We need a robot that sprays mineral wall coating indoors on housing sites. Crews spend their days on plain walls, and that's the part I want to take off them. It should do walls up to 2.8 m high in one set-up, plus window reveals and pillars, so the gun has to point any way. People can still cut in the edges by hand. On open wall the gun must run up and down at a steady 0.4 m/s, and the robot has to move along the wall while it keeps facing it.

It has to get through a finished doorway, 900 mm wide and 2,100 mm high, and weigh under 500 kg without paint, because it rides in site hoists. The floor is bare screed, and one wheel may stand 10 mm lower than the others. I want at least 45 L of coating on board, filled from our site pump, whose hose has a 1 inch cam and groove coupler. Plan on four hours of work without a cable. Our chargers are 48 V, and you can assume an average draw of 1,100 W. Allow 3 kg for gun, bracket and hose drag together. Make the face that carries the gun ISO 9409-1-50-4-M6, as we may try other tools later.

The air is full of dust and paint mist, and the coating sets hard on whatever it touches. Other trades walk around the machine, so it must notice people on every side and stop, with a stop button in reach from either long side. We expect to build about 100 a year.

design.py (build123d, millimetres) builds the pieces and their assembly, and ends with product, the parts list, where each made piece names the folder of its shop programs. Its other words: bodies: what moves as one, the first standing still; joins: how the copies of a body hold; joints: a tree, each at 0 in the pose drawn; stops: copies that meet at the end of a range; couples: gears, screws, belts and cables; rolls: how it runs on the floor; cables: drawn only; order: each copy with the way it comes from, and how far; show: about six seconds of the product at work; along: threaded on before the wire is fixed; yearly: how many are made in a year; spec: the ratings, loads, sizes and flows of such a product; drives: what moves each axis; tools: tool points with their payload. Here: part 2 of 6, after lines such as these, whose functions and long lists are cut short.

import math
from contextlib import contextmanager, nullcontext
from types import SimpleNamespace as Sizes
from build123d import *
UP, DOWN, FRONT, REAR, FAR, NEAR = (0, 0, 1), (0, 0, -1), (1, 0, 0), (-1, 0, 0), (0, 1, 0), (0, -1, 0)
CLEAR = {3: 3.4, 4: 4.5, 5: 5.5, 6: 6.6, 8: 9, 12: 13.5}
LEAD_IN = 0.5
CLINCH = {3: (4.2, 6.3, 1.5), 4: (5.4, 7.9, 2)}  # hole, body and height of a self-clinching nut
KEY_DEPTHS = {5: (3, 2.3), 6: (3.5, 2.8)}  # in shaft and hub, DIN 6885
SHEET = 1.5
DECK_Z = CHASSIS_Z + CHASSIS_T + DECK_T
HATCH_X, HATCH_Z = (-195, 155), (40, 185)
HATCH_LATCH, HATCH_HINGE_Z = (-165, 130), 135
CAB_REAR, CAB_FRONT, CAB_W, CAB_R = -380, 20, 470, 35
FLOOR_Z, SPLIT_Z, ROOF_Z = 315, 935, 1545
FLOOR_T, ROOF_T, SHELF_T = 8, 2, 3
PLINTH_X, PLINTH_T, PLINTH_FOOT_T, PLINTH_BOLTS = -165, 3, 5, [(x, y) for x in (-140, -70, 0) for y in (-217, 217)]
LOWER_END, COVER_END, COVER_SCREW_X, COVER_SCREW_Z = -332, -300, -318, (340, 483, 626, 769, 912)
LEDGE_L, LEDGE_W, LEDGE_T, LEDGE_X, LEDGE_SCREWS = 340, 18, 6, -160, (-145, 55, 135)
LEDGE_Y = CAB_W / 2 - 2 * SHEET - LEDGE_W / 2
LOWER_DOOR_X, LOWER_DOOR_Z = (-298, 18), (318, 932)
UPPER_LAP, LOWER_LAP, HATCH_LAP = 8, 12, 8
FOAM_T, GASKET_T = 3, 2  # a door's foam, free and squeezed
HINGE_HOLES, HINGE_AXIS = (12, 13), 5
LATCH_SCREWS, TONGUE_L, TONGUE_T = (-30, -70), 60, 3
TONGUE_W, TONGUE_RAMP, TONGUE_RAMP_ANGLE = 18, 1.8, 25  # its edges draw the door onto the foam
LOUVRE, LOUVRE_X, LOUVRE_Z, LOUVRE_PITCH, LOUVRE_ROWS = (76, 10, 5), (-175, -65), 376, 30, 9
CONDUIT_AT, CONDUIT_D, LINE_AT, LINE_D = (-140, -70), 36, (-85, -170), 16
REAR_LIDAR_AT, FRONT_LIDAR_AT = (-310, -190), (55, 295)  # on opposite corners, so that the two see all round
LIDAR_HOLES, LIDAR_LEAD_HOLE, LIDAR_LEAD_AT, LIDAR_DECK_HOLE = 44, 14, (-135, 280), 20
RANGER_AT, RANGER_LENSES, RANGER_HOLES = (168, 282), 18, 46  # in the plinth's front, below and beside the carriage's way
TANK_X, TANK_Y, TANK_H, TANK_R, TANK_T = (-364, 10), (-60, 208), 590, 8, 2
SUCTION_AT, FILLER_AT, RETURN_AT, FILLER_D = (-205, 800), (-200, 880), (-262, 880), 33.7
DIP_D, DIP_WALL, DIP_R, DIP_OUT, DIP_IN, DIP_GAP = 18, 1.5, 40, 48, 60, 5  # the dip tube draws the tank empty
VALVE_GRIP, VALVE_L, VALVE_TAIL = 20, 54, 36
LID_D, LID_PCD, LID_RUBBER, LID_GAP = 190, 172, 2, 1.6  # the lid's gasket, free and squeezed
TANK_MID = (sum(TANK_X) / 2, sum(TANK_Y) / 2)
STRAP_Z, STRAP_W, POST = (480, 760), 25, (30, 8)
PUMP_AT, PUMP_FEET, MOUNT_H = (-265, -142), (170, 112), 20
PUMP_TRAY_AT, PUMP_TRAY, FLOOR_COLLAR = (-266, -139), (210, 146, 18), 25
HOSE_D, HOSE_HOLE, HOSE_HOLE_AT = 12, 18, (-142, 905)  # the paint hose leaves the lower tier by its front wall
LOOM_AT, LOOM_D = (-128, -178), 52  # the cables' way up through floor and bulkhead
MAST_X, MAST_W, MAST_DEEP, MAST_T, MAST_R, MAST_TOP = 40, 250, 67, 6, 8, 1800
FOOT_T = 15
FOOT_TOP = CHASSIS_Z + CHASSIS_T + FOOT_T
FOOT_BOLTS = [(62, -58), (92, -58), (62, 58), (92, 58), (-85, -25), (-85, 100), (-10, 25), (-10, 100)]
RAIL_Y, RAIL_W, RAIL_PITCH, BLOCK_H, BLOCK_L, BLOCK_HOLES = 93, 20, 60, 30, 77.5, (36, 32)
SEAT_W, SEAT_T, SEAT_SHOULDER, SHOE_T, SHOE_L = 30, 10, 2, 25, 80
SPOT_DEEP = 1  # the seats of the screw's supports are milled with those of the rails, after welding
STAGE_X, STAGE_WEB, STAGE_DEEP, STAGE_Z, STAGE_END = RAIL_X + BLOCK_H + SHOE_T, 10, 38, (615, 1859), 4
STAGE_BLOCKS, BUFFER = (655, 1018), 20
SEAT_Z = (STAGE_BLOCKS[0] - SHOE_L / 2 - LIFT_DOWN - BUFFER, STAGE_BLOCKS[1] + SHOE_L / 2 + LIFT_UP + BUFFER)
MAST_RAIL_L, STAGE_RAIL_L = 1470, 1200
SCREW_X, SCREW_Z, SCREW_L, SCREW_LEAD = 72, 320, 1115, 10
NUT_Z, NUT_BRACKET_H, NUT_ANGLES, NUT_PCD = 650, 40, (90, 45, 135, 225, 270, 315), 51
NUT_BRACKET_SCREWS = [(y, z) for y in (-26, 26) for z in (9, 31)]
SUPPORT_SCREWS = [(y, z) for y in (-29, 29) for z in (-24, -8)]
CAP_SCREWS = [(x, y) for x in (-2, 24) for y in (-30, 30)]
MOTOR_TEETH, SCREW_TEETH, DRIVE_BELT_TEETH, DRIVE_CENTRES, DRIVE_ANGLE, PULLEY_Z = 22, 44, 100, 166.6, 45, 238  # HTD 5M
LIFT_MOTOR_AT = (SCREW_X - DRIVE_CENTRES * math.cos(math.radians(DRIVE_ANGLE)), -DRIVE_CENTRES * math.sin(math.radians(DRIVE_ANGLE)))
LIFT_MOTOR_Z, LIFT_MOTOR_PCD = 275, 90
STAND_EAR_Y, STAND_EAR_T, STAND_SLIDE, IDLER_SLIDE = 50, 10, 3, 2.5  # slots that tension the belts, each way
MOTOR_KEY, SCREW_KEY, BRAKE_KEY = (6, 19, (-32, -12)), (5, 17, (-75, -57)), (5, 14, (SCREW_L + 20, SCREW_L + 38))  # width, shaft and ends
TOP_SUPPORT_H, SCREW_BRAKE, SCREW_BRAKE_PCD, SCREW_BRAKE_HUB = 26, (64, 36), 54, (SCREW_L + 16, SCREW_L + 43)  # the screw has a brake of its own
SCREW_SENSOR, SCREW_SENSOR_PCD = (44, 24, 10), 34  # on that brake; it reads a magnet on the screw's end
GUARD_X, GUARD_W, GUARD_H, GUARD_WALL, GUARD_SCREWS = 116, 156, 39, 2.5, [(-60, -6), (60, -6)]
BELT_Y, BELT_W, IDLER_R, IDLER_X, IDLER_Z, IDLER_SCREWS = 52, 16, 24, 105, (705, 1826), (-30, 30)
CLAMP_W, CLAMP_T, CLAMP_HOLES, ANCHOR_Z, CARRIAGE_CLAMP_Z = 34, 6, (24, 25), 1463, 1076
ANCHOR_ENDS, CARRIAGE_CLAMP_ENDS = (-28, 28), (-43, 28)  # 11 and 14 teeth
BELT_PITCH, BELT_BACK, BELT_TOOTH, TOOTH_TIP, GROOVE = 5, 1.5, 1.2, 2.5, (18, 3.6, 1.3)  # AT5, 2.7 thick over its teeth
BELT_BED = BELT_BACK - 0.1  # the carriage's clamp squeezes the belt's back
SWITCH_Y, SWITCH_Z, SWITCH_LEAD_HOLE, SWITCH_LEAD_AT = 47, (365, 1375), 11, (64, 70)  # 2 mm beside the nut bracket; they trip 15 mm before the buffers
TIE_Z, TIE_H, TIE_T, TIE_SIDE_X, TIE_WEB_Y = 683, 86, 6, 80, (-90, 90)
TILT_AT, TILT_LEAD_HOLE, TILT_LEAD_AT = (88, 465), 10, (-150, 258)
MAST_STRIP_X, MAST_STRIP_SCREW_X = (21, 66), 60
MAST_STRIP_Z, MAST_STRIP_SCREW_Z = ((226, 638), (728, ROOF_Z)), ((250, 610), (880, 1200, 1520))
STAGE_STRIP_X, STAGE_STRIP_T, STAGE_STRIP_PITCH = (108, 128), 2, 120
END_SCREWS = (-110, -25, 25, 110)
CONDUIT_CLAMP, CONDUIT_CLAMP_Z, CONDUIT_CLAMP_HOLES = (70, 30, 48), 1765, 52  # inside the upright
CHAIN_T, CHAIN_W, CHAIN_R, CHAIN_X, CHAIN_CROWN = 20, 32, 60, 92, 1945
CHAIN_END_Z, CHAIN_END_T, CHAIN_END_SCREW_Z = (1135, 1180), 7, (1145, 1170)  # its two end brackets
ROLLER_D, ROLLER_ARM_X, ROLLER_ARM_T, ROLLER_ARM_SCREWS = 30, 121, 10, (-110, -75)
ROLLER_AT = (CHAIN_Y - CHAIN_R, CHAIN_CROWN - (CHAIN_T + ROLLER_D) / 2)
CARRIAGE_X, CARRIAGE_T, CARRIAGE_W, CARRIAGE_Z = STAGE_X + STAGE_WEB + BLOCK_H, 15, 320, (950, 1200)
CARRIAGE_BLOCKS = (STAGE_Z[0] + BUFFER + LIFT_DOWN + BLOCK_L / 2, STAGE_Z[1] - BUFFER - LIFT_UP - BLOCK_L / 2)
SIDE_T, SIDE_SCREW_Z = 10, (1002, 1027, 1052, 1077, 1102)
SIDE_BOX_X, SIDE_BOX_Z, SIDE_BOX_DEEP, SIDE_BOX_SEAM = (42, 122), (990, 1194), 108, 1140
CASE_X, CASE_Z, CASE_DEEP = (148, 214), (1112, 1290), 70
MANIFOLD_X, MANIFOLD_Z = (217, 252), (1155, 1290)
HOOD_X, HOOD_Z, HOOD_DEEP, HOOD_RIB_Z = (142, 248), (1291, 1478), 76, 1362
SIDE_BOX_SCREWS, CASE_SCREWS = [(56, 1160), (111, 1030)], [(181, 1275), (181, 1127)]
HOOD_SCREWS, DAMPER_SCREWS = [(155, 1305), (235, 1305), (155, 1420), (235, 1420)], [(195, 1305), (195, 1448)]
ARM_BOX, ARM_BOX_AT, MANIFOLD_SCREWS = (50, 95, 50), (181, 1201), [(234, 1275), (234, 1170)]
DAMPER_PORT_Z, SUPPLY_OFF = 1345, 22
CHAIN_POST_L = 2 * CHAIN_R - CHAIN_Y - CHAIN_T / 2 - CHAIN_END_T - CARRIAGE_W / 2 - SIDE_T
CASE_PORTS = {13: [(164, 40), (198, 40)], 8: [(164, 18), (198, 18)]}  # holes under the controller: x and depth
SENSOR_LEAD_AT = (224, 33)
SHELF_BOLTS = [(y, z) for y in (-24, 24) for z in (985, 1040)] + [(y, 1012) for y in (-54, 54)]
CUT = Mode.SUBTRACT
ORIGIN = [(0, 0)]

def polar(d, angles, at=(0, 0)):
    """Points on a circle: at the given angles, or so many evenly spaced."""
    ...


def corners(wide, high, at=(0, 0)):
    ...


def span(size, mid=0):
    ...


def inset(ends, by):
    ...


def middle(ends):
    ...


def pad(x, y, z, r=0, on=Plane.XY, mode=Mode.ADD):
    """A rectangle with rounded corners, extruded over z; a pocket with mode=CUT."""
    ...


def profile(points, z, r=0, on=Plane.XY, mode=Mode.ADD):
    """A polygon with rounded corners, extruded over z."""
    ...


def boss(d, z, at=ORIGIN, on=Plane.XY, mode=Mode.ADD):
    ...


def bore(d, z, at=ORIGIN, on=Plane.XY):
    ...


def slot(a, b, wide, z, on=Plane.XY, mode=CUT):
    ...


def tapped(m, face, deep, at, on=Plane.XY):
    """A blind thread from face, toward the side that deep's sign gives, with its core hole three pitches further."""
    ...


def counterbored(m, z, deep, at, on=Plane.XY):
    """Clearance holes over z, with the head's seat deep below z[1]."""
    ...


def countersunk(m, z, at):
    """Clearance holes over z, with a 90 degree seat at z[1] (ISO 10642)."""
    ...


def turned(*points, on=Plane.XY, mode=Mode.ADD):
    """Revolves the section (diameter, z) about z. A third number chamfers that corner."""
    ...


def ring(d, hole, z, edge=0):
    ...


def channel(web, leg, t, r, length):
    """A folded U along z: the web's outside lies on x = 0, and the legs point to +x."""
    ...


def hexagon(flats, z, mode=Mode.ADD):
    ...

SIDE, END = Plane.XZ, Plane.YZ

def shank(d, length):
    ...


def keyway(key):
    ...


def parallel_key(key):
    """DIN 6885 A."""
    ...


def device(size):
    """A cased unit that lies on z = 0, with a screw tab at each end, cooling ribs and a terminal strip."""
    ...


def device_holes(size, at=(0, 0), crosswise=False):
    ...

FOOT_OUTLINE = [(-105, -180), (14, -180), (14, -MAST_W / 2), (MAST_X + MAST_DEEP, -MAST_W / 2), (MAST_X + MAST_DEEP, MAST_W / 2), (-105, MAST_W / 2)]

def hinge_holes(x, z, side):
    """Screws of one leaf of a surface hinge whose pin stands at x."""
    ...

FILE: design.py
# ---------------------------------------------------------------- doors: drawn as seen from the near side, inner face on z = 0
def door_leaf(x, z, latches):
    pad(x, z, (0, SHEET), 4)
    bore(16.4, (0, SHEET), latches)
    bore(CLEAR[4], (0, SHEET), [(u, v + drop) for u, v in latches for drop in LATCH_SCREWS])


def door_gasket(x, z, lap):
    with BuildPart() as gasket:
        pad(inset(x, 1), inset(z, 1), (0, FOAM_T), 3)
        pad(inset(x, lap), inset(z, lap), (0, FOAM_T), 5, mode=CUT)
    return gasket.part


def make_hatch():
    with BuildPart() as door:
        door_leaf(HATCH_X, HATCH_Z, [HATCH_LATCH])
        bore(CLINCH[3][0], (0, SHEET), hinge_holes(HATCH_X[1] + 1, HATCH_HINGE_Z, -1))
    return door.part


def make_hatch_gasket():
    return door_gasket(HATCH_X, HATCH_Z, HATCH_LAP)


def hinge_leaf(side, rise, knuckles):
    """One leaf of a surface hinge. The pin runs along y, and z = 0 is the door's outer face."""
    with BuildPart() as leaf:
        pad(sorted((side * 4.3, side * 20)), span(40), (rise, 4), 2)
        for y in knuckles:
            boss(8, (-y[1], -y[0]), [(0, HINGE_AXIS)], SIDE)
            pad(sorted((0, side * 6)), y, (1.5, 4))
        if side > 0:
            boss(4, span(40), [(0, HINGE_AXIS)], SIDE)
        else:
            bore(4.1, span(40), [(0, HINGE_AXIS)], SIDE)
        bore(CLEAR[3], (rise, 4), hinge_holes(0, 0, side))
    return leaf.part


def make_hinge_frame_leaf():
    return hinge_leaf(1, -SHEET - GASKET_T, [(-20, -9.1), (9.1, 20)])


def make_hinge_door_leaf():
    return hinge_leaf(-1, 0, [(-9, 9)])


def make_latch_body():
    """z = 0 is the door's outer face, and the spindle stands at the origin."""
    with BuildPart() as body:
        slot((0, 3), (0, -75), 30, (0, 7), mode=Mode.ADD)
        chamfer(body.edges().group_by(Axis.Z)[-1], 2.5)
        boss(16, (-4, 0))
        bore(10.1, (-4, 7))
        bore(4, (0, 5.5), [(0, y) for y in LATCH_SCREWS])
    return body.part


LATCH_GRIP = 2 * SHEET + GASKET_T


def make_latch_handle():
    with BuildPart() as handle:
        slot((0, 0), (0, -60), 16, (7.1, 13), mode=Mode.ADD)
        chamfer(handle.edges().group_by(Axis.Z)[-1], 2)
        boss(10, (-LATCH_GRIP, 7.1))
        boss(14, (-LATCH_GRIP, -4.1))
        pad(span(8), span(8), (0.3 - LATCH_GRIP - TONGUE_T, -LATCH_GRIP), 1)
        bore(5, (-LATCH_GRIP - TONGUE_T, 2))
    return handle.part


def make_latch_tongue():
    edge, run = TONGUE_W / 2, TONGUE_RAMP / math.tan(math.radians(TONGUE_RAMP_ANGLE))
    with BuildPart() as tongue:
        pad((-TONGUE_L, 10), span(TONGUE_W), (0, TONGUE_T), 2)
        pad(span(8.2), span(8.2), (0, TONGUE_T), 0.5, mode=CUT)
        for side in (-1, 1):
            profile([(side * edge, TONGUE_T - TONGUE_RAMP), (side * edge, TONGUE_T), (side * (edge - run), TONGUE_T)], span(2 * TONGUE_L), on=END, mode=CUT)
    return tongue.part


# ---------------------------------------------------------------- upright and lift drive
WEB_X = MAST_X + MAST_T
TOP_SUPPORT_Z = SCREW_Z + SCREW_L - 4
TOP_SUPPORT_SCREWS = [(y, TOP_SUPPORT_Z + 10) for y in (-24, 24)]
ANCHOR_SCREWS = [(side * BELT_Y, ANCHOR_Z + k * 12) for side in (-1, 1) for k in (-1, 1)]
SWITCH_SCREWS = [(SWITCH_Y, z + k * 10) for z in SWITCH_Z for k in (-1, 1)]
TIE_SCREWS = [(TIE_SIDE_X, TIE_Z + k * 25) for k in (-1, 1)]
TILT_SCREWS = [(TILT_AT[0] - 4, TILT_AT[1] + k * 25) for k in (-1, 1)]
CHAIN_END_SCREWS = [(CHAIN_X, z) for z in CHAIN_END_SCREW_Z]
CONDUIT_CLAMP_SCREWS = polar(CONDUIT_CLAMP_HOLES, 2, (0, CONDUIT_CLAMP_Z))
SCREW_BRAKE_Z, SCREW_BRAKE_HOLES = TOP_SUPPORT_Z + TOP_SUPPORT_H, polar(SCREW_BRAKE_PCD, (45, 135, 225, 315))
SUPPORT_SEATS = [(span(80), (SCREW_Z - 42, SCREW_Z + 10)), (span(68), (TOP_SUPPORT_Z - 10, SCREW_BRAKE_Z + 10))]
LIFT_MOTOR_HOLES = polar(LIFT_MOTOR_PCD, (45, 135, 225, 315))
STAND_SCREWS = polar(2 * STAND_EAR_Y, (DRIVE_ANGLE - 90, DRIVE_ANGLE + 90), LIFT_MOTOR_AT)
BUFFER_X = STAGE_X - SHOE_T / 2 - 2


def rail_holes(length):
    count = int((length - 14) // RAIL_PITCH) + 1
    return [(k - (count - 1) / 2) * RAIL_PITCH for k in range(count)]


def make_mast_foot():
    with BuildPart() as foot:
        profile(FOOT_OUTLINE, (0, FOOT_T), 4)
        bore(CLEAR[12], (0, FOOT_T), FOOT_BOLTS)
        bore(8, (0, FOOT_T), STAND_SCREWS)
        tapped(4, MAST_X + MAST_DEEP, -9, [(y, FOOT_T + z) for y, z in GUARD_SCREWS], END)
    return foot.part


def make_upright():
    web, local = (0, MAST_T), lambda points: [(y, z - FOOT_TOP) for y, z in points]
    on_flange = lambda points: [(x - MAST_X, z) for x, z in local(points)]
    with BuildPart() as upright:
        channel(MAST_W, MAST_DEEP, MAST_T, MAST_R, MAST_TOP - FOOT_TOP)
        pad((-84, 36), (10, 46), web, 6, END, CUT)  # the drive belt passes here
        pad(span(44), span(SCREW_BRAKE[1] + 10, SCREW_BRAKE_Z + SCREW_BRAKE[1] / 2 - FOOT_TOP), web, 6, END, CUT)  # and the screw's brake here
        for y, z in SUPPORT_SEATS:
            pad(y, (z[0] - FOOT_TOP, z[1] - FOOT_TOP), (MAST_T - SPOT_DEEP, MAST_T), 10.5, END, CUT)
        bore(CLEAR[6], web, local([(y, SCREW_Z + z) for y, z in SUPPORT_SCREWS] + TOP_SUPPORT_SCREWS + ANCHOR_SCREWS), END)
        bore(4, web, local(SWITCH_SCREWS), END)
        bore(6, web, local(CONDUIT_CLAMP_SCREWS), END)
        bore(SWITCH_LEAD_HOLE, web, [SWITCH_LEAD_AT], END)
        bore(6, span(MAST_W), on_flange(TIE_SCREWS), SIDE)
        bore(4, span(MAST_W), on_flange([(MAST_STRIP_SCREW_X, z) for heights in MAST_STRIP_SCREW_Z for z in heights]), SIDE)
        bore(4, (0, MAST_W), on_flange(TILT_SCREWS + CHAIN_END_SCREWS), SIDE)
    return upright.part


def mast_strip(z, heights):
    """Shuts the gap between cabinet and upright; seen from the near side."""
    with BuildPart() as strip:
        pad(MAST_STRIP_X, z, (0, SHEET), 2)
        bore(CLEAR[4], (0, SHEET), [(MAST_STRIP_SCREW_X, height) for height in heights])
    return strip.part


def make_lower_mast_strip():
    return mast_strip(MAST_STRIP_Z[0], MAST_STRIP_SCREW_Z[0])


def make_upper_mast_strip():
    return mast_strip(MAST_STRIP_Z[1], MAST_STRIP_SCREW_Z[1])


def make_rail_seat():
    with BuildPart() as seat:
        pad(span(SEAT_Z[1] - SEAT_Z[0]), span(SEAT_W), (0, SEAT_T))
        pad(span(SEAT_Z[1] - SEAT_Z[0]), (RAIL_W / 2, SEAT_W / 2), (SEAT_T, SEAT_T + SEAT_SHOULDER))  # the rail is pushed against this shoulder
        bore(5, (0, SEAT_T), [(x, 0) for x in rail_holes(MAST_RAIL_L)])
    return seat.part


def make_buffer_tab():
    with BuildPart() as tab:
        pad((0, MAST_X + MAST_DEEP - WEB_X), span(SEAT_W), (0, SEAT_T))
        bore(CLEAR[6], (0, SEAT_T), [(BUFFER_X - WEB_X, 0)])
    return tab.part


def rail_section(length, play, mode=Mode.ADD):
    """Size 20 profile rail along x, grown by the play."""
    w, n, h = RAIL_W / 2 + play, 7.3 + play, 17.5
    half = [(w, -play), (w, 0.45 * h), (n, 0.58 * h), (n, 0.68 * h), (w, 0.8 * h), (w, 0.95 * h + play), (w - 0.05 * h, h + play)]
    profile(half + [(-y, z) for y, z in half[::-1]], span(length), on=END, mode=mode)


def profile_rail(length):
    at = [(x, 0) for x in rail_holes(length)]
    with BuildPart() as rail:
        rail_section(length, 0)
        bore(6, (0, 17.5), at)
        bore(9.5, (9, 17.5), at)
    return rail.part


def make_mast_rail():
    return profile_rail(MAST_RAIL_L)


def make_stage_rail():
    return profile_rail(STAGE_RAIL_L)


def rail_block():
    with BuildPart() as block:
        pad(span(50.5), span(44), (4.6, BLOCK_H))
        pad(span(BLOCK_L), span(42.6), (4.6, BLOCK_H - 1.3))
        rail_section(BLOCK_L, 0.15, CUT)
        bore(5, (BLOCK_H - 6, BLOCK_H), corners(*BLOCK_HOLES))
    return block.part


def make_mast_rail_block():
    return rail_block()


def make_stage_rail_block():
    return rail_block()


def make_ball_screw():
    """25 x 10; z = 0 is the shoulder on the fixed bearings."""
    shoulder, end, d = SCREW_BRAKE_HUB[0], SCREW_BRAKE_HUB[1] - 0.5, BRAKE_KEY[1]
    with BuildPart() as screw:
        turned((0, -78), (17, -78, LEAD_IN), (17, -53), (20, -53), (20, 0), (25, 0), (25, SCREW_L), (20.01, SCREW_L), (20.01, shoulder, LEAD_IN), (d, shoulder), (d, end, LEAD_IN), (0, end))
        keyway(SCREW_KEY)
        keyway(BRAKE_KEY)
        bore(5, (end - 12, end))
    return screw.part


def make_ball_nut():
    with BuildPart() as nut:
        boss(62, (-12, 0))
        pad(span(48), span(62), (-12, 0), mode=Mode.INTERSECT)
        turned((0, 0), (40, 0), (40, 73, 0.8), (0, 73))
        bore(25.4, (-12, 73))
        bore(CLEAR[6], (-12, 0), polar(NUT_PCD, NUT_ANGLES))
    return nut.part


def lead_in(d, face, way=1):
    """Chamfers the mouth of a bore on z that opens to that side."""
    turned((0, face), (d + 2 * LEAD_IN, face), (d, face - way * LEAD_IN), (0, face - way * LEAD_IN), mode=CUT)


def make_screw_support():
    """z = 0 is the top of the bearing pair."""
    back = WEB_X - SPOT_DEEP - SCREW_X
    with BuildPart() as support:
        pad((back, 32), span(76), (-32, -0.2), 3)
        bore(42, (-24, 0))
        bore(36, (-32, 0))
        lead_in(42, -0.2)
        tapped(4, -0.2, -9, CAP_SCREWS)
        tapped(6, back, 13, SUPPORT_SCREWS, END)
    return support.part


def make_bearing_cap():
    with BuildPart() as cap:
        pad((-25, 31), span(74), (0, 5), 4)
        bore(36, (0, 5))
        bore(CLEAR[4], (0, 5), CAP_SCREWS)
    return cap.part


def make_bearing_spacer():
    with BuildPart() as spacer:
        ring(26, 20.1, (0, 14), 0.3)
    return spacer.part


def make_lock_nut():
    with BuildPart() as nut:
        ring(32, 20, (0, 10), 0.8)
        bore(4, (0, 10), polar(32, 4))
    return nut.part


def make_top_support():
    back = WEB_X - SPOT_DEEP - SCREW_X
    with BuildPart() as support:
        pad((back, 27), span(64), (0, TOP_SUPPORT_H), 3)
        bore(42.02, (3.5, TOP_SUPPORT_H))
        bore(37, (0, TOP_SUPPORT_H))
        lead_in(42.02, TOP_SUPPORT_H)
        tapped(6, back, 12, [(y, z - TOP_SUPPORT_Z) for y, z in TOP_SUPPORT_SCREWS], END)
        tapped(3, TOP_SUPPORT_H, -7, SCREW_BRAKE_HOLES)
    return support.part


def make_screw_brake_body():
    """Counter plate, armature and magnet; z = 0 lies on the top support."""
    d, high = SCREW_BRAKE
    with BuildPart() as body:
        turned((26, 0), (d, 0, LEAD_IN), (d, high, 1), (26, high), (26, 9.2), (48, 9.2), (48, 3.8), (26, 3.8))
        counterbored(3, (0, high), 7, SCREW_BRAKE_HOLES)
        bore(3, (high - 7, high), polar(SCREW_SENSOR_PCD, 2))
    return body.part


def make_screw_brake_rotor():
    """The hub with its floating disc; z is the screw's."""
    (low, high), (wide, hole, _), seat = SCREW_BRAKE_HUB, BRAKE_KEY, SCREW_BRAKE_Z - SCREW_Z
    with BuildPart() as rotor:
        ring(24, hole + 0.02, (low, high))
        ring(46, 20, (seat + 4, seat + 9))
        pad(span(wide), (-hole / 2 - KEY_DEPTHS[wide][1], 0), (low, high), mode=CUT)
    return rotor.part


def make_sensor_magnet():
    """Screwed into the ball screw's end; z = 0 presses on the brake's hub."""
    with BuildPart() as magnet:
        turned(*shank(5, 10), (5, 0), (8, 0), (8, 6), (0, 6))
        hexagon(17, (0, 3))
    return magnet.part


def make_screw_sensor():
    """z = 0 lies on the screw's brake, and the nose reaches down to 2 mm from the magnet."""
    long, wide, high = SCREW_SENSOR
    with BuildPart() as sensor:
        pad(span(long), span(wide), (0, high), 3)
        boss(20, (-7, 0))
        counterbored(3, (0, high), high - 4, polar(SCREW_SENSOR_PCD, 2))
    return sensor.part


def make_nut_bracket():
    front = STAGE_X - SCREW_X
    with BuildPart() as bracket:
        pad((-24, front), span(68), (0, NUT_BRACKET_H), 3)
        bore(40.5, (0, NUT_BRACKET_H))
        tapped(6, 0, 14, polar(NUT_PCD, NUT_ANGLES))
        tapped(6, front, -12, NUT_BRACKET_SCREWS, END)
    return bracket.part


def pitch_radius(count):
    return count * 5 / (2 * math.pi)


def timing_pulley(count, key, hub):
    """HTD 5M for a 15 mm belt, with its hub up and a groove on +x."""
    r, (wide, hole, _) = pitch_radius(count) - 0.57, key
    with BuildPart() as pulley:
        boss(2 * r, (1.5, 18.5))
        bore(3.6, (1.5, 18.5), polar(2 * r - 0.8, count))
        boss(2 * r + 6, (0, 1.5))
        boss(2 * r + 6, (18.5, 20))
        boss(hub, (20, 28))
        bore(hole, (0, 28))
        pad(span(wide), (-hole / 2 - KEY_DEPTHS[wide][1], 0), (0, 28), mode=CUT)
        bore(4, span(hub), [(0, 24)], END)
    return pulley.part


def make_motor_pulley():
    return timing_pulley(MOTOR_TEETH, MOTOR_KEY, 31)


def make_screw_pulley():
    return timing_pulley(SCREW_TEETH, SCREW_KEY, 31)


def make_motor_key():
    return parallel_key(MOTOR_KEY)


def make_screw_key():
    return parallel_key(SCREW_KEY)


def make_belt_guard():
    """Covers the screw's pulley; z = 0 lies on the mast's foot."""
    x, edge = (WEB_X + 0.5, GUARD_X), MAST_X + MAST_DEEP
    with BuildPart() as guard:
        pad(x, span(GUARD_W), (0, GUARD_H), 2)
        pad((WEB_X, GUARD_X - GUARD_WALL), span(GUARD_W - 2 * GUARD_WALL), (0, GUARD_H - GUARD_WALL), mode=CUT)
        slot((WEB_X - 20, 0), (SCREW_X, 0), 35, (0, GUARD_H))
        pad((GUARD_X - GUARD_WALL, GUARD_X), span(GUARD_W - 4), (-11, 0))
        boss(9.6, (edge, GUARD_X), GUARD_SCREWS, END)
        bore(CLEAR[4], (edge, GUARD_X), GUARD_SCREWS, END)
    return guard.part


BELT_LEAN = math.asin((pitch_radius(MOTOR_TEETH) - pitch_radius(SCREW_TEETH)) / DRIVE_CENTRES)
BELT_RUN = DRIVE_CENTRES * math.cos(BELT_LEAN)


def on_belt(s, h):
    """The point s along the drive belt, clockwise from the motor pulley's top, and h outside its pitch line."""
    r1, r2, a = pitch_radius(MOTOR_TEETH), pitch_radius(SCREW_TEETH), BELT_LEAN
    wrap = r2 * (math.pi - 2 * a)
    if s < BELT_RUN:
        return (r1 + h) * math.sin(a) + s * math.cos(a), (r1 + h) * math.cos(a) - s * math.sin(a)
    if (s := s - BELT_RUN) < wrap:
        t = math.pi / 2 - a - s / r2
        return DRIVE_CENTRES + (r2 + h) * math.cos(t), (r2 + h) * math.sin(t)
    if (s := s - wrap) < BELT_RUN:
        return DRIVE_CENTRES + (r2 + h) * math.sin(a) - s * math.cos(a), -(r2 + h) * math.cos(a) - s * math.sin(a)
    t = a - math.pi / 2 - (s - BELT_RUN) / r1
    return (r1 + h) * math.cos(t), (r1 + h) * math.sin(t)


def make_drive_belt():
    tooth = [(-1.6, -0.53), (-1.2, -1.8), (0, -2.5), (1.2, -1.8), (1.6, -0.53)]
    r1, r2, a = pitch_radius(MOTOR_TEETH) + 1.2, pitch_radius(SCREW_TEETH) + 1.2, BELT_LEAN
    top1, top2 = (r1 * math.sin(a), r1 * math.cos(a)), (DRIVE_CENTRES + r2 * math.sin(a), r2 * math.cos(a))
    with BuildPart() as belt:
        with BuildSketch():
            with BuildLine():
                Line(top1, top2)
                ThreePointArc(top2, (DRIVE_CENTRES + r2, 0), (top2[0], -top2[1]))
                Line((top2[0], -top2[1]), (top1[0], -top1[1]))
                ThreePointArc((top1[0], -top1[1]), (-r1, 0), top1)
            make_face()
        extrude(amount=15, dir=UP)
        profile([on_belt(5 * k + 2.5 + u, h) for k in range(DRIVE_BELT_TEETH) for u, h in tooth][::-1], (0, 15), mode=CUT)
    return belt.part


def make_lift_motor_stand():
    high = LIFT_MOTOR_Z - FOOT_TOP
    with BuildPart() as stand:
        pad(span(80), span(80), (0, high), 8)
        ear = [(40, 40), (18, STAND_EAR_Y + 10), (-18, STAND_EAR_Y + 10), (-40, 40)]
        profile(ear + [(-x, -y) for x, y in ear], (0, STAND_EAR_T), 8)
        for y in (-STAND_EAR_Y, STAND_EAR_Y):
            slot((-STAND_SLIDE, y), (STAND_SLIDE, y), CLEAR[8], (0, STAND_EAR_T))
        slot((0, 0), (60, 0), 52, (0, high))
        bore(70.1, (high - 3.5, high))  # the motor's pilot
        tapped(6, high, -14, LIFT_MOTOR_HOLES)
    return stand.part


def make_lift_servo():
    """80 square, pilot 70, bolt circle 90; the shaft points down."""
    with BuildPart() as case:
        turned((19.2, -3), (70, -3, LEAD_IN), (70, 0), (76, 0), (76, 100), (72, 100), (72, 103), (76, 103), (76, 135), (66, 135), (66, 160, 3), (0, 160), (0, 30), (19.2, 30))
        pad(span(80), span(80), (0, 8), 8)
        bore(19.2, (-3, 30))
        bore(CLEAR[6], (0, 8), LIFT_MOTOR_HOLES)
        boss(18, (160, 172))  # plug
    return case.part


def make_lift_servo_shaft():
    with BuildPart() as shaft:
        turned((0, -35), (19, -35, LEAD_IN), (19, 29.8), (0, 29.8))
        keyway(MOTOR_KEY)
    return shaft.part


def make_limit_switch():
    with BuildPart() as switch:
        pad(span(22), span(36), (0, 12), 2)
        bore(CLEAR[4], (0, 12), [(0, -10), (0, 10)])
    return switch.part


def make_mast_tie():
    leg = MAST_X + MAST_DEEP - 4 - CAB_FRONT
    with BuildPart() as tie:
        channel(MAST_W + 2 * TIE_T, leg, TIE_T, TIE_T, TIE_H)
        bore(CLEAR[6], span(2 * MAST_W), [(x - CAB_FRONT, z - TIE_Z + TIE_H / 2) for x, z in TIE_SCREWS], SIDE)
        bore(6, (0, TIE_T), [(y, TIE_H / 2 + k * 25) for y in TIE_WEB_Y for k in (-1, 1)], END)
    return tie.part


def make_tilt_sensor():
    """Seen from the near side, on the upright's flange; the stage's strip passes behind it."""
    with BuildPart() as sensor:
        pad((-14, 32), span(70), (0, 20), 9)
        pad((17, 40), span(80), (0, 6), mode=CUT)
        counterbored(4, (0, 20), 6, [(-4, -25), (-4, 25)])
    return sensor.part


def make_conduit_clamp():
    wide, high, deep = CONDUIT_CLAMP
    with BuildPart() as clamp:  # its two halves are drawn as one
        pad(span(wide), span(high), (0, deep), 3)
        bore(CONDUIT_D, span(high), [(0, deep / 2)], SIDE)
        counterbored(6, (0, deep), 8, polar(CONDUIT_CLAMP_HOLES, 2))
    return clamp.part


def make_chain_bracket():
    """Holds one end link of the energy chain; seen from the near side."""
    with BuildPart() as bracket:
        pad(span(CHAIN_W, CHAIN_X), CHAIN_END_Z, (0, CHAIN_END_T + CHAIN_T))
        pad(span(CHAIN_W - 6, CHAIN_X), CHAIN_END_Z, (CHAIN_END_T, CHAIN_END_T + CHAIN_T), mode=CUT)
        counterbored(4, (0, CHAIN_END_T), 4.5, CHAIN_END_SCREWS)
    return bracket.part


# ---------------------------------------------------------------- stage and reeving
STAGE_L, STAGE_MID = STAGE_Z[1] - STAGE_Z[0], middle(STAGE_Z)
STAGE_SECTION = [(-MAST_W / 2, 0), (MAST_W / 2, 0), (MAST_W / 2, STAGE_DEEP), (MAST_W / 2 - MAST_T, STAGE_DEEP), (MAST_W / 2 - MAST_T, STAGE_WEB), (MAST_T - MAST_W / 2, STAGE_WEB), (MAST_T - MAST_W / 2, STAGE_DEEP), (-MAST_W / 2, STAGE_DEEP)]
STAGE_BUFFER_X = STAGE_X + STAGE_WEB + 17
TENSION_SLOTS = [[(x, y) for x in span(2 * IDLER_SLIDE, IDLER_Z[0] - STAGE_MID)] for y in IDLER_SCREWS]
STAGE_STRIP_SCREWS = [(STAGE_X + STAGE_WEB / 2, STAGE_MID + k * STAGE_STRIP_PITCH) for k in range(-5, 6)]


def block_screws(heights):
    return [p for side in (-1, 1) for z in heights for p in corners(*BLOCK_HOLES[::-1], (side * RAIL_Y, z))]


def make_stage():
    """x runs up the stage from its middle, and z = 0 is its back."""
    web, local = (0, STAGE_WEB), lambda points: [(z - STAGE_MID, -y) for y, z in points]
    with BuildPart() as stage:
        profile(STAGE_SECTION, span(STAGE_L), on=END)
        for x, y in local([(side * BELT_Y, z) for side in (-1, 1) for z in IDLER_Z]):
            pad(span(60, x), span(30, y + math.copysign(1, y)), web, 6.5, mode=CUT)
        bore(5, web, [(x, side * RAIL_Y) for x in rail_holes(STAGE_RAIL_L) for side in (-1, 1)])
        counterbored(5, web, 5.5, local(block_screws(STAGE_BLOCKS)))
        bore(CLEAR[6], web, local([(y, NUT_Z + z) for y, z in NUT_BRACKET_SCREWS]))
        bore(CLEAR[6], web, local([(y, IDLER_Z[1]) for y in IDLER_SCREWS]))
        for ends in TENSION_SLOTS:
            slot(*ends, CLEAR[6], web)
        bore(9, web, local([p for side in (-1, 1) for p in corners(*CLAMP_HOLES, (side * BELT_Y, ANCHOR_Z))]))  # the driver's way to the belt anchors
        for side in (-1, 1):
            tapped(3, side * MAST_W / 2, -side * 7, [(z - STAGE_MID, x - STAGE_X) for x, z in STAGE_STRIP_SCREWS], SIDE)
            tapped(5, side * STAGE_L / 2, -side * 10, [(y, STAGE_WEB / 2) for y in END_SCREWS], END)
    return stage.part


def make_stage_end_plate():
    t = (0, STAGE_END)
    with BuildPart() as plate:
        pad((0, STAGE_DEEP), span(MAST_W), t, 2)
        bore(CLEAR[5], t, [(STAGE_WEB / 2, y) for y in END_SCREWS] + [(ROLLER_ARM_X + ROLLER_ARM_T / 2 - STAGE_X, y) for y in ROLLER_ARM_SCREWS])
        bore(CLEAR[6], t, [(STAGE_BUFFER_X - STAGE_X, side * RAIL_Y) for side in (-1, 1)])
    return plate.part


def make_stage_strip():
    """Covers the gap between upright and stage; seen from the near side."""
    with BuildPart() as strip:
        pad(STAGE_STRIP_X, STAGE_Z, (0, STAGE_STRIP_T))
        bore(CLEAR[3], (0, STAGE_STRIP_T), STAGE_STRIP_SCREWS)
    return strip.part


def make_roller_arm():
    """Stands on the stage's top and reaches over the carriage's side box; seen from the front."""
    (y, z), foot, (outer, inner) = ROLLER_AT, STAGE_Z[1] + STAGE_END, ROLLER_ARM_SCREWS
    with BuildPart() as arm:
        profile([(outer - 12, foot), (inner + 10, foot), (inner + 10, foot + 20), (outer - 10, z + 12), (y - 12, z + 12), (y - 12, z - 12), (outer - 30, z - 12), (outer - 12, z - 30)], (0, ROLLER_ARM_T), 2)
        bore(8, (0, ROLLER_ARM_T), [ROLLER_AT])
        tapped(5, -foot, -12, [(u, ROLLER_ARM_T / 2) for u in ROLLER_ARM_SCREWS], SIDE)
    return arm.part


ROLLER_TRACK = span(CHAIN_W + 2, ROLLER_ARM_X - CHAIN_X)


def make_chain_roller_stud():
    """z = 0 is its shoulder, on the roller arm."""
    low, high = inset(ROLLER_TRACK, -2.2)
    with BuildPart() as stud:
        turned((0, -ROLLER_ARM_T), (8, -ROLLER_ARM_T, LEAD_IN), (8, 0), (16, 0), (16, low), (12, low), (12, high), (16, high), (16, high + 2, LEAD_IN), (0, high + 2))
        hexagon(6, (high - 3, high + 2), CUT)
    return stud.part


def make_chain_roller():
    (a, b), (low, high), flange = ROLLER_TRACK, inset(ROLLER_TRACK, -2), ROLLER_D + 10
    with BuildPart() as roller:
        turned((12.1, low), (flange, low), (flange, a), (ROLLER_D, a), (ROLLER_D, b), (flange, b), (flange, high), (12.1, high))
    return roller.part


def make_stage_shoe():
    with BuildPart() as shoe:
        pad(span(SHOE_L), span(44), (0, SHOE_T), 3)
        bore(CLEAR[5], (0, SHOE_T), corners(*BLOCK_HOLES))
    return shoe.part


IDLER_IN = BELT_Y - 8


def make_idler_axle():
    """Along z; its flat lies on the stage, toward +x."""
    end = IDLER_IN + 15.8
    with BuildPart() as axle:
        turned((0, -end), (12, -end, LEAD_IN), (12, -IDLER_IN), (16, -IDLER_IN), (16, 4 - IDLER_IN), (18, 4 - IDLER_IN), (18, IDLER_IN - 4), (16, IDLER_IN - 4), (16, IDLER_IN), (12, IDLER_IN), (12, end, LEAD_IN), (0, end))
        pad((STAGE_X - IDLER_X, 10), span(20), span(2 * end), mode=CUT)
        bore(6, span(20), [(0, z) for z in IDLER_SCREWS], END)
        for side in (-1, 1):
            tapped(5, side * end, -side * 11, ORIGIN)
    return axle.part


def make_idler():
    """Two bearings are bonded in from +z, against the lip."""
    with BuildPart() as idler:
        turned((24, -11), (2 * IDLER_R + 6, -11), (2 * IDLER_R + 6, -9), (2 * IDLER_R, -9), (2 * IDLER_R, 9), (2 * IDLER_R + 6, 9), (2 * IDLER_R + 6, 11), (28.02, 11, LEAD_IN), (28.02, -8), (24, -8))
    return idler.part


BELT_ROOT_R = IDLER_R + BELT_TOOTH


def make_lifting_belt():
    """Its teeth point inward and lie in the grooves of the anchor's and the carriage's clamp plates."""
    long, root, tip = IDLER_Z[1] - IDLER_Z[0], GROOVE[1] / 2 - 0.05, TOOTH_TIP / 2
    tooth = [(-root, BELT_ROOT_R), (-tip, IDLER_R), (tip, IDLER_R), (root, BELT_ROOT_R)]
    count, inside = round(math.pi * BELT_ROOT_R / BELT_PITCH), []
    for start, centre in ((0, long), (180, 0)):  # the teeth are drawn round the idlers only, the straight runs as their back
        arc = [polar(2 * r, [start + 180 * (k + 0.5) / count + math.degrees(u / BELT_ROOT_R)], (0, centre))[0] for k in range(count) for u, r in tooth]
        ends = polar(2 * BELT_ROOT_R, [start, start + 180], (0, centre))
        inside += [ends[0], *arc, ends[1]]
    with BuildPart() as belt:
        slot((0, 0), (0, long), 2 * (BELT_ROOT_R + BELT_BACK), span(BELT_W), mode=Mode.ADD)
        profile(inside, span(BELT_W), mode=CUT)
    return belt.part


ANCHOR_T = IDLER_X - BELT_ROOT_R - BELT_BACK - WEB_X
CLAMP_BLOCK_T = CARRIAGE_X - IDLER_X - BELT_ROOT_R


def make_belt_anchor():
    with BuildPart() as anchor:
        pad(span(CLAMP_W), ANCHOR_ENDS, (0, ANCHOR_T), 2)
        tapped(6, 0, 12, [(0, -12), (0, 12)])
        tapped(4, ANCHOR_T, -10, corners(*CLAMP_HOLES))
    return anchor.part


def make_belt_clamp_block():
    with BuildPart() as clamp:
        pad(span(CLAMP_W), CARRIAGE_CLAMP_ENDS, (0, CLAMP_BLOCK_T), 2)
        pad(span(BELT_W + 1), CARRIAGE_CLAMP_ENDS, (CLAMP_BLOCK_T - BELT_BED, CLAMP_BLOCK_T), mode=CUT)  # the belt's bed; the plate seats on the lands
        bore(CLEAR[4], (0, CLAMP_BLOCK_T), corners(*CLAMP_HOLES))
    return clamp.part


def clamp_plate(hole, ends):
    long, wide, deep = GROOVE
    with BuildPart() as plate:
        pad(span(CLAMP_W), ends, (0, CLAMP_T), 2)
        for y in range(ends[0] + 3, ends[1], BELT_PITCH):
            pad(span(long), span(wide, y), (CLAMP_T - deep, CLAMP_T), 1.6, mode=CUT)
        bore(hole, (0, CLAMP_T), corners(*CLAMP_HOLES))
    return plate.part


def make_anchor_clamp_plate():
    return clamp_plate(CLEAR[4], ANCHOR_ENDS)


def make_carriage_clamp_plate():
    return clamp_plate(4, CARRIAGE_CLAMP_ENDS)


# ---------------------------------------------------------------- carriage
CARRIAGE_CLAMP_SCREWS = [p for side in (-1, 1) for p in corners(*CLAMP_HOLES, (side * BELT_Y, CARRIAGE_CLAMP_Z))]
SIDE_SCREWS = [(CARRIAGE_X + CARRIAGE_T / 2, z) for z in SIDE_SCREW_Z]
TERMINAL_AT, TERMINALS = (82, 1050), (40, 56, 28)
CHAIN_POST_SCREWS = [(CHAIN_X, z) for z in (CHAIN_END_Z[0] + 12, SIDE_BOX_Z[1] - 14)]
DAMPER_INLET = (DAMPER_SCREWS[0][0], DAMPER_PORT_Z)
HOSE_X, HYBRID_X = CHAIN_X + 6, CHAIN_X - 7  # side by side in the chain


def make_carriage_plate():
    """Seen from the front; y is the height over the floor."""
    t = (0, CARRIAGE_T)
    with BuildPart() as plate:
        pad(span(CARRIAGE_W), CARRIAGE_Z, t, 4)
        pad(span(200), (1138, 1180), t, 12, mode=CUT)
        counterbored(5, t, 6, block_screws(CARRIAGE_BLOCKS))
        counterbored(4, t, 8, CARRIAGE_CLAMP_SCREWS)
        bore(CLEAR[8], t, SHELF_BOLTS)
        tapped(6, -CARRIAGE_W / 2, 13, [(z, CARRIAGE_T / 2) for z in SIDE_SCREW_Z], END)
    return plate.part

def make_side_plate():
    """Seen from the near side."""
    t, front = (0, SIDE_T), CARRIAGE_X + CARRIAGE_T
    with BuildPart() as plate:
        profile([(SIDE_BOX_X[0], SIDE_BOX_Z[0]), (front + 2, SIDE_BOX_Z[0]), (front + 2, CASE_Z[0]), (MANIFOLD_X[0], CASE_Z[0]), (MANIFOLD_X[0], MANIFOLD_Z[0]), (HOOD_X[1], MANIFOLD_Z[0]), (HOOD_X[1], HOOD_Z[1] - 16),
                 (HOOD_X[0], HOOD_Z[1] - 16), (HOOD_X[0], SIDE_BOX_Z[1]), (SIDE_BOX_X[0], SIDE_BOX_Z[1])], t, 5)
        bore(CLEAR[6], t, SIDE_SCREWS + CHAIN_POST_SCREWS)
        bore(22, t, [DAMPER_INLET])
        bore(4, t, SIDE_BOX_SCREWS + CASE_SCREWS + HOOD_SCREWS + DAMPER_SCREWS + MANIFOLD_SCREWS + device_holes(ARM_BOX, ARM_BOX_AT) + device_holes(TERMINALS, TERMINAL_AT))
    return plate.part


def make_chain_post():
    """Carries the chain's moving end, and shuts the slot in the side box."""
    with BuildPart() as post:
        pad(span(CHAIN_W - 2, CHAIN_X), (SIDE_BOX_Z[1] - 60, SIDE_BOX_Z[1]), (0, CHAIN_POST_L))
        tapped(6, 0, 12, CHAIN_POST_SCREWS)
        tapped(4, CHAIN_POST_L, -9, CHAIN_END_SCREWS)
    return post.part


def screw_wells(at, deep):
    """Hollow bosses of a printed cover; an M4 screw sits on the floor of each."""
    boss(13, (0, deep), at)
    counterbored(4, (0, deep), deep - 4, at)


def printed_cover(x, z, deep, r, edge):
    """An open-backed cover with 3 mm walls, seen from the near side."""
    with BuildPart() as outside:
        pad(x, z, (0, deep), r)
        fillet(outside.edges().group_by(Axis.Z)[-1], edge)
    with BuildPart() as room:
        pad(inset(x, 3), inset(z, 3), (0, deep - 3), max(r - 3, 1))
        fillet(room.edges().group_by(Axis.Z)[-1], max(edge - 3, 0.5))
    add(outside.part)
    add(room.part, mode=CUT)


def make_side_box():
    (low, high), deep = SIDE_BOX_Z, SIDE_BOX_DEEP
    with BuildPart() as box:
        printed_cover(SIDE_BOX_X, SIDE_BOX_Z, deep, 22, 8)
        screw_wells(SIDE_BOX_SCREWS, deep)
        pad(span(CHAIN_W + 2, CHAIN_X), (CHAIN_END_Z[0] - 1, high + 1), (0, CHAIN_POST_L + CHAIN_END_T + CHAIN_T + 1), mode=CUT)
        pad(SIDE_BOX_X, span(1.5, SIDE_BOX_SEAM), (deep - 0.8, deep), mode=CUT)
        bore(10, (-low - 6, -low), [(CHAIN_X, SUPPLY_OFF)], SIDE)
        bore(HOSE_D + 4, (-low - 12, -low), [(HOSE_X, CHAIN_POST_L + CHAIN_END_T + CHAIN_T / 2)], SIDE)
    return box.part


def make_controller_case():
    with BuildPart() as case:
        printed_cover(CASE_X, CASE_Z, CASE_DEEP, 5, 4)
        screw_wells(CASE_SCREWS, CASE_DEEP)
        for hole, at in CASE_PORTS.items():
            bore(hole, (-CASE_Z[0] - 3, -CASE_Z[0]), at, SIDE)
    return case.part


def make_damper_hood():
    """Arched on top, as seen from the front."""
    def arch(wall, mode):
        with BuildSketch(END.offset(HOOD_X[0] + wall)) as outline:
            with Locations((HOOD_Z[0] + wall, 0)):
                Rectangle(HOOD_Z[1] - HOOD_Z[0] - 2 * wall, HOOD_DEEP - wall, align=(Align.MIN, Align.MIN))
            fillet(outline.vertices().group_by(Axis.X)[-1].sort_by(Axis.Y)[-1], 45 - wall)
        extrude(outline.sketch, HOOD_X[1] - HOOD_X[0] - 2 * wall, mode=mode)

    with BuildPart() as hood:
        arch(0, Mode.ADD)
        fillet(hood.edges().filter_by(Plane.YZ).filter_by(lambda e: e.center().Z > 1 and e.center().Y > HOOD_Z[0] + 1), 5)
        pad(inset(HOOD_X, -1.5), span(4, HOOD_RIB_Z), (0, HOOD_DEEP + 1.5), 1)
        arch(3, CUT)
        screw_wells(HOOD_SCREWS, HOOD_DEEP)
        bore(4.5, (-HOOD_Z[0] - 3, -HOOD_Z[0]), [SENSOR_LEAD_AT], SIDE)
        bore(20, (HOOD_X[1] - 4, HOOD_X[1]), [(DAMPER_PORT_Z, 34)], END)
    return hood.part


def make_pulsation_damper():
    x = DAMPER_SCREWS[0][0]
    with BuildPart() as damper:
        pad(span(22, x), (DAMPER_SCREWS[0][1] - 8, DAMPER_SCREWS[1][1] + 8), (0, 6), 4)
        turned((0, 1318), (40, 1318), (58, 1332), (58, 1410), (40, 1428), (14, 1432), (14, 1440), (0, 1440), on=Plane((x, 0, 33), (1, 0, 0), (0, 1, 0)))
        boss(18, (x, x + 38), [(DAMPER_PORT_Z, 33)], END)  # 1/4-18 ports; the inlet reaches through the side plate
        boss(18, (-SIDE_T - 2, 20), [DAMPER_INLET])
        bore(CLEAR[4], (0, 6), DAMPER_SCREWS)
    return damper.part


def make_gun_driver():
    with BuildPart() as driver:
        pad(MANIFOLD_X, MANIFOLD_Z, (0, CASE_DEEP), 3)
        counterbored(4, (0, CASE_DEEP), CASE_DEEP - 24, MANIFOLD_SCREWS)
    return driver.part


def make_arm_controller():
    with BuildPart() as case:
        device(ARM_BOX)
    return case.part


def make_terminal_block():
    with BuildPart() as case:
        device(TERMINALS)
    return case.part


# ---------------------------------------------------------------- plinth
PLINTH_H = FLOOR_Z - FLOOR_T - DECK_Z
CAB_L = CAB_FRONT - CAB_REAR
LEDGE_AT = [(LEDGE_X + x, side * LEDGE_Y) for x in LEDGE_SCREWS for side in (-1, 1)]
PUMP_MOUNTS = corners(*PUMP_FEET, PUMP_AT)
LIDAR_SCREWS = corners(LIDAR_HOLES, LIDAR_HOLES, REAR_LIDAR_AT)
TRAY_SIZE = (TANK_X[1] - TANK_X[0] + 7, TANK_Y[1] - TANK_Y[0] + 7, 20)


def cabinet_plan(margin, z):
    """The cabinet seen from above, so much smaller all round."""
    with BuildSketch(Plane.XY.offset(z[0])) as outline:
        with Locations(((CAB_REAR + CAB_FRONT) / 2, 0)):
            Rectangle(CAB_L - 2 * margin, CAB_W - 2 * margin)
        fillet(outline.vertices().group_by(Axis.X)[0], CAB_R - margin)
    extrude(outline.sketch, z[1] - z[0])


def make_plinth_wall():
    with BuildPart() as wall:
        channel(CAB_W, CAB_FRONT - PLINTH_X, PLINTH_T, PLINTH_T, PLINTH_H)
        bore(LIDAR_LEAD_HOLE, (0, PLINTH_T), [(LIDAR_LEAD_AT[0], LIDAR_LEAD_AT[1] - DECK_Z)], END)  # the rear lidar's cables
    return wall.part


def make_plinth_front():
    t, ranger = (0, PLINTH_T), (RANGER_AT[0], RANGER_AT[1] - DECK_Z)
    with BuildPart() as plate:
        pad(span(CAB_W - 2 * PLINTH_T), (0, PLINTH_H), t)
        pad(span(MAST_W + 4), (-10, 56), t, 4, mode=CUT)
        bore(15, t, polar(RANGER_LENSES, 2, ranger))
        bore(CLEAR[4], t, polar(RANGER_HOLES, 2, ranger))
        bore(TILT_LEAD_HOLE, t, [(TILT_LEAD_AT[0], TILT_LEAD_AT[1] - DECK_Z)])
    return plate.part


def make_wall_rangefinder():
    """Lies behind z = 0; its lenses look along z."""
    with BuildPart() as sensor:
        pad(span(RANGER_HOLES + 12), span(28), (-40, 0), 4)
        boss(14, (0, PLINTH_T + 1), polar(RANGER_LENSES, 2))
        bore(4, (-8, 0), polar(RANGER_HOLES, 2))
    return sensor.part


def make_plinth_foot():
    with BuildPart() as foot:
        pad((PLINTH_X + 8, CAB_FRONT - 6), span(30), (0, PLINTH_FOOT_T))
        bore(CLEAR[8], (0, PLINTH_FOOT_T), [(x, 0) for x, y in PLINTH_BOLTS if y > 0])
    return foot.part


def make_cabinet_floor():
    t = (0, FLOOR_T)
    with BuildPart() as floor:
        cabinet_plan(0, t)
        bore(112, t, [LIFT_MOTOR_AT])
        bore(LOOM_D + 3, t, [LOOM_AT])
        bore(15, t, PLINTH_BOLTS)  # the driver's way to the plinth's screws
        bore(6, t, LEDGE_AT)
        bore(CLEAR[6], t, PUMP_MOUNTS)
        countersunk(4, t, LIDAR_SCREWS)
    return floor.part


def make_lidar():
    """Hangs under z = 0."""
    with BuildPart() as lidar:
        pad(span(60), span(60), (-42, 0), 6)
        turned((0, -42), (56, -42), (48, -76), (44, -80), (0, -80))
        bore(4, (-9, 0), corners(LIDAR_HOLES, LIDAR_HOLES))
    return lidar.part


# ---------------------------------------------------------------- lower tier
LOWER_W = CAB_W - 2 * SHEET
TIE_WEB_SCREWS = [(y, TIE_Z + k * 25) for y in TIE_WEB_Y for k in (-1, 1)]


def make_lower_shell():
    """The web is the front wall; x runs to the rear and y to the near side."""
    x, z = inset(LOWER_DOOR_X, LOWER_LAP), inset(LOWER_DOOR_Z, LOWER_LAP)
    with BuildPart() as shell:
        channel(LOWER_W, CAB_FRONT - LOWER_END, SHEET, SHEET, SPLIT_Z - FLOOR_Z)
        pad((CAB_FRONT - x[1], CAB_FRONT - x[0]), (z[0] - FLOOR_Z, z[1] - FLOOR_Z), (-CAB_W, 0), 5, SIDE, CUT)
        bore(CLINCH[4][0], span(CAB_W), [(CAB_FRONT - COVER_SCREW_X, z - FLOOR_Z) for z in COVER_SCREW_Z], SIDE)
        bore(CLEAR[6], (0, SHEET), [(y, z - FLOOR_Z) for y, z in TIE_WEB_SCREWS], END)
        bore(HOSE_HOLE, (0, SHEET), [(-HOSE_HOLE_AT[0], HOSE_HOLE_AT[1] - FLOOR_Z)], END)
    return shell.part


def make_rear_cover():
    with BuildPart() as cover:
        channel(CAB_W, COVER_END - CAB_REAR, SHEET, CAB_R - SHEET, SPLIT_Z - FLOOR_Z - 2)
        bore(CLEAR[4], span(CAB_W), [(COVER_SCREW_X - CAB_REAR, z - FLOOR_Z) for z in COVER_SCREW_Z], SIDE)
    return cover.part


def ledge(hole):
    with BuildPart() as bar:
        pad(span(LEDGE_L), span(LEDGE_W), (0, LEDGE_T))
        bore(hole, (0, LEDGE_T), [(x, 0) for x in LEDGE_SCREWS])
    return bar.part


def make_floor_ledge():
    return ledge(CLEAR[6])


def make_top_ledge():
    return ledge(6)


def make_tank_post():
    with BuildPart() as post:
        pad(span(POST[0]), (0, SPLIT_Z - FLOOR_Z - 2 * LEDGE_T), (0, POST[1]))
    return post.part


POST_Y = LEDGE_Y - LEDGE_W / 2


def make_tank_pad():
    with BuildPart() as rubber:
        pad(span(POST[0]), (0, 400), (0, POST_Y - TANK_Y[1]), 2)
    return rubber.part


def folded_pan(size):
    """A pan with four folded sides."""
    # The TIG beads that close its corners are not drawn
    long, wide, high = size
    for web, length, turn in ((wide, long - 4 * SHEET, 0), (long, wide - 4 * SHEET, 90)):
        with BuildPart(mode=Mode.PRIVATE) as fold:
            channel(web, high, SHEET, SHEET, length)
        yield Rot(0, 0, turn) * Pos(length / 2, 0, 0) * Rot(0, -90, 0) * fold.part


def make_drip_tray():
    with BuildPart() as tray:
        add(list(folded_pan(TRAY_SIZE)))
    return tray.part


PUMP_TRAY_HOLES = [(x - PUMP_TRAY_AT[0], y - PUMP_TRAY_AT[1]) for x, y in PUMP_MOUNTS]


def make_pump_tray():
    """Lies under pump, filter, valve and every hose end; the pump's rubber mounts seal its holes."""
    with BuildPart() as tray:
        add(list(folded_pan(PUMP_TRAY)))
        bore(CLEAR[6], (0, SHEET), PUMP_TRAY_HOLES)
    return tray.part


TANK_L, TANK_W = TANK_X[1] - TANK_X[0], TANK_Y[1] - TANK_Y[0]
TANK_Z = FLOOR_Z + SHEET + TANK_T
LEVEL_SENSOR_X = 130


def tank_wall(ports):
    with BuildPart() as wall:
        channel(TANK_L, TANK_W / 2, TANK_T, TANK_R, TANK_H)
        for d, (x, z) in ports:
            bore(d + 0.2, (0, TANK_T), [(TANK_MID[0] - x, z - TANK_Z)], END)
    return wall.part


def make_tank_port_wall():
    return tank_wall([(DIP_D, SUCTION_AT), (FILLER_D, FILLER_AT), (22, RETURN_AT)])


def make_tank_back_wall():
    return tank_wall([])


def make_tank_bottom():
    with BuildPart() as plate:
        pad(span(TANK_L), span(TANK_W), (0, TANK_T), TANK_R + TANK_T)
    return plate.part


def make_tank_top():
    with BuildPart() as plate:
        pad(span(TANK_L), span(TANK_W), (0, TANK_T), TANK_R + TANK_T)
        bore(LID_PCD - 20, (0, TANK_T))
        bore(22.3, (0, TANK_T), [(LEVEL_SENSOR_X, 0)])
    return plate.part


def make_tank_lid():
    with BuildPart() as lid:
        boss(LID_D, (0, TANK_T))
        bore(CLEAR[5], (0, TANK_T), polar(LID_PCD, 6))
        bore(7, (0, TANK_T))  # vent
    return lid.part


def make_lid_gasket():
    with BuildPart() as gasket:
        ring(LID_D, LID_PCD - 20, (0, LID_RUBBER))
        bore(7, (0, LID_RUBBER), polar(LID_PCD, 6))
    return gasket.part


DIP_DROP = SUCTION_AT[1] - TANK_Z - DIP_GAP


def make_dip_tube():
    """The origin lies in the tank's wall; the tube runs inward along y, and then down."""
    with BuildPart() as tube:
        with BuildLine() as path:
            FilletPolyline((0, -DIP_OUT, 0), (0, DIP_IN, 0), (0, DIP_IN, -DIP_DROP), radius=DIP_R)
        with BuildSketch(SIDE.offset(DIP_OUT)):
            Circle(DIP_D / 2)
            Circle(DIP_D / 2 - DIP_WALL, mode=CUT)
        sweep(path=path.line)
    return tube.part


def make_suction_valve():
    """z = 0 is the mouth that is crimped onto the dip tube; the hose's barbed tail points along x, and the strainer's cap down."""
    tail = Plane((0, 0, VALVE_L), FAR, FRONT)
    with BuildPart() as valve:
        turned((DIP_D, 0), (24, 0), (27, 3), (27, 7), (23, 10), (23, VALVE_GRIP + 4), (34, VALVE_GRIP + 10), (34, VALVE_L + 16, 3), (10.1, VALVE_L + 16), (10.1, VALVE_L + 10), (0, VALVE_L + 10), (0, VALVE_GRIP), (DIP_D, VALVE_GRIP))
        turned((0, 0), (19, 0), (19, 22), (20.5, 22), (19, 28), (20.5, 28), (18, VALVE_TAIL), (0, VALVE_TAIL), on=tail)
        boss(24, (0, 34), [(0, VALVE_GRIP + 20)], SIDE)
    return valve.part


def make_valve_handle():
    top = VALVE_L + 16
    with BuildPart() as handle:
        boss(10, (top - 6, top + 4))
        slot((-18, 0), (18, 0), 12, (top + 2, top + 12), mode=Mode.ADD)
    return handle.part


def make_return_nipple():
    with BuildPart() as nipple:
        turned((6.5, -4), (22, -4, LEAD_IN), (22, 0), (28, 0), (28, 3), (10, 3), (10, 22, 1), (6.5, 22))
    return nipple.part


def make_filler_adapter():
    """Cam and groove, 1 inch, EN 14420-7: the tank is filled by hose, through the lower door."""
    with BuildPart() as adapter:
        turned((24, -4), (FILLER_D, -4, LEAD_IN), (FILLER_D, 0), (42, 0), (42, 12), (36.7, 12), (36.7, 24), (30, 28), (36.7, 32), (36.7, 46, 1), (24, 46))
    return adapter.part


def make_filler_cap():
    with BuildPart() as cap:
        turned((37.2, 16), (48, 16), (48, 54, 2), (0, 54), (0, 46), (37.2, 46))
        for side in (-1, 1):
            pad(sorted((side * 22, side * 33)), span(11), (20, 66), 2)  # cam arms, closed
    return cap.part


def make_level_sensor():
    with BuildPart() as sensor:
        turned((0, -30), (22, -30, 1), (22, 0), (32, 0), (32, 12, 2), (0, 12))
    return sensor.part


def make_tank_strap():
    """Round the tank and its post; z = 0 is its lower edge."""
    def loop(grow, mode):
        with BuildSketch() as outline:
            pad_r, y = TANK_R + TANK_T + grow, POST_Y + POST[1] - TANK_MID[1] + grow
            RectangleRounded(TANK_L + 2 * grow, TANK_W + 2 * grow, pad_r)
            shoulder = TANK_L / 2 - TANK_R - TANK_T
            Polygon((-shoulder, TANK_W / 2 + grow), (shoulder, TANK_W / 2 + grow), (POST[0] / 2, y), (-POST[0] / 2, y), align=None)
        extrude(outline.sketch, STRAP_W, mode=mode)

    with BuildPart() as strap:
        loop(1.2, Mode.ADD)
        loop(0, CUT)
    return strap.part


PUMP_Z, PUMP_TOP, PUMP_OUTLET = FLOOR_Z + SHEET + MOUNT_H, 335, Plane((62, 0, 110), UP, (1, 1, 0))


def make_pump():
    """Stand, motor, controller, eccentric gear and fluid section; z = 0 lies on the mounts."""
    with BuildPart() as pump:
        pad(span(PUMP_FEET[0] + 24), span(PUMP_FEET[1] + 16), (0, 4), 8)
        bore(CLEAR[6], (0, 4), corners(*PUMP_FEET))
        for x in (-60, 20):
            pad(span(6, x), span(60), (4, 200))
        axis = Plane((0, 0, 235), (0, 1, 0), (1, 0, 0))
        turned((0, -108), (90, -108), (104, -96), (104, 30), (0, 30), on=axis)
        bore(6, (-90, 20), polar(106, range(-30, 211, 20)), axis)
        pad(span(104), (170, 292), (30, 108), 30, END)
        turned((0, 22), (34, 22, 2), (34, 50), (46, 50), (46, 130), (54, 130), (54, 150), (36, 150), (36, 170), (0, 170), on=Plane((62, 0, 0)))
        boss(22, (62, 96), [(0, 36)], END)  # inlet
        boss(16, (0, 40), [(62, 110)], SIDE)
        turned((0, 70), (30, 70, 3), (30, 150), (34, 150), (34, 166, 3), (0, 166), on=Plane((62, -44, 0)))  # filter
        boss(14, (32, 62), [(-44, 90)], END)  # prime and relief valve
        boss(14, (0, 40), on=PUMP_OUTLET)  # 1/4-18
        pad((-20, 70), span(76), (276, PUMP_TOP), 6)  # pressure controller
    return pump.part


LOUVRES = [(x, LOUVRE_Z + LOUVRE_PITCH * k) for x in LOUVRE_X for k in range(LOUVRE_ROWS)]
FAN_BORE, PANEL_CUT = 86, (94, 60)
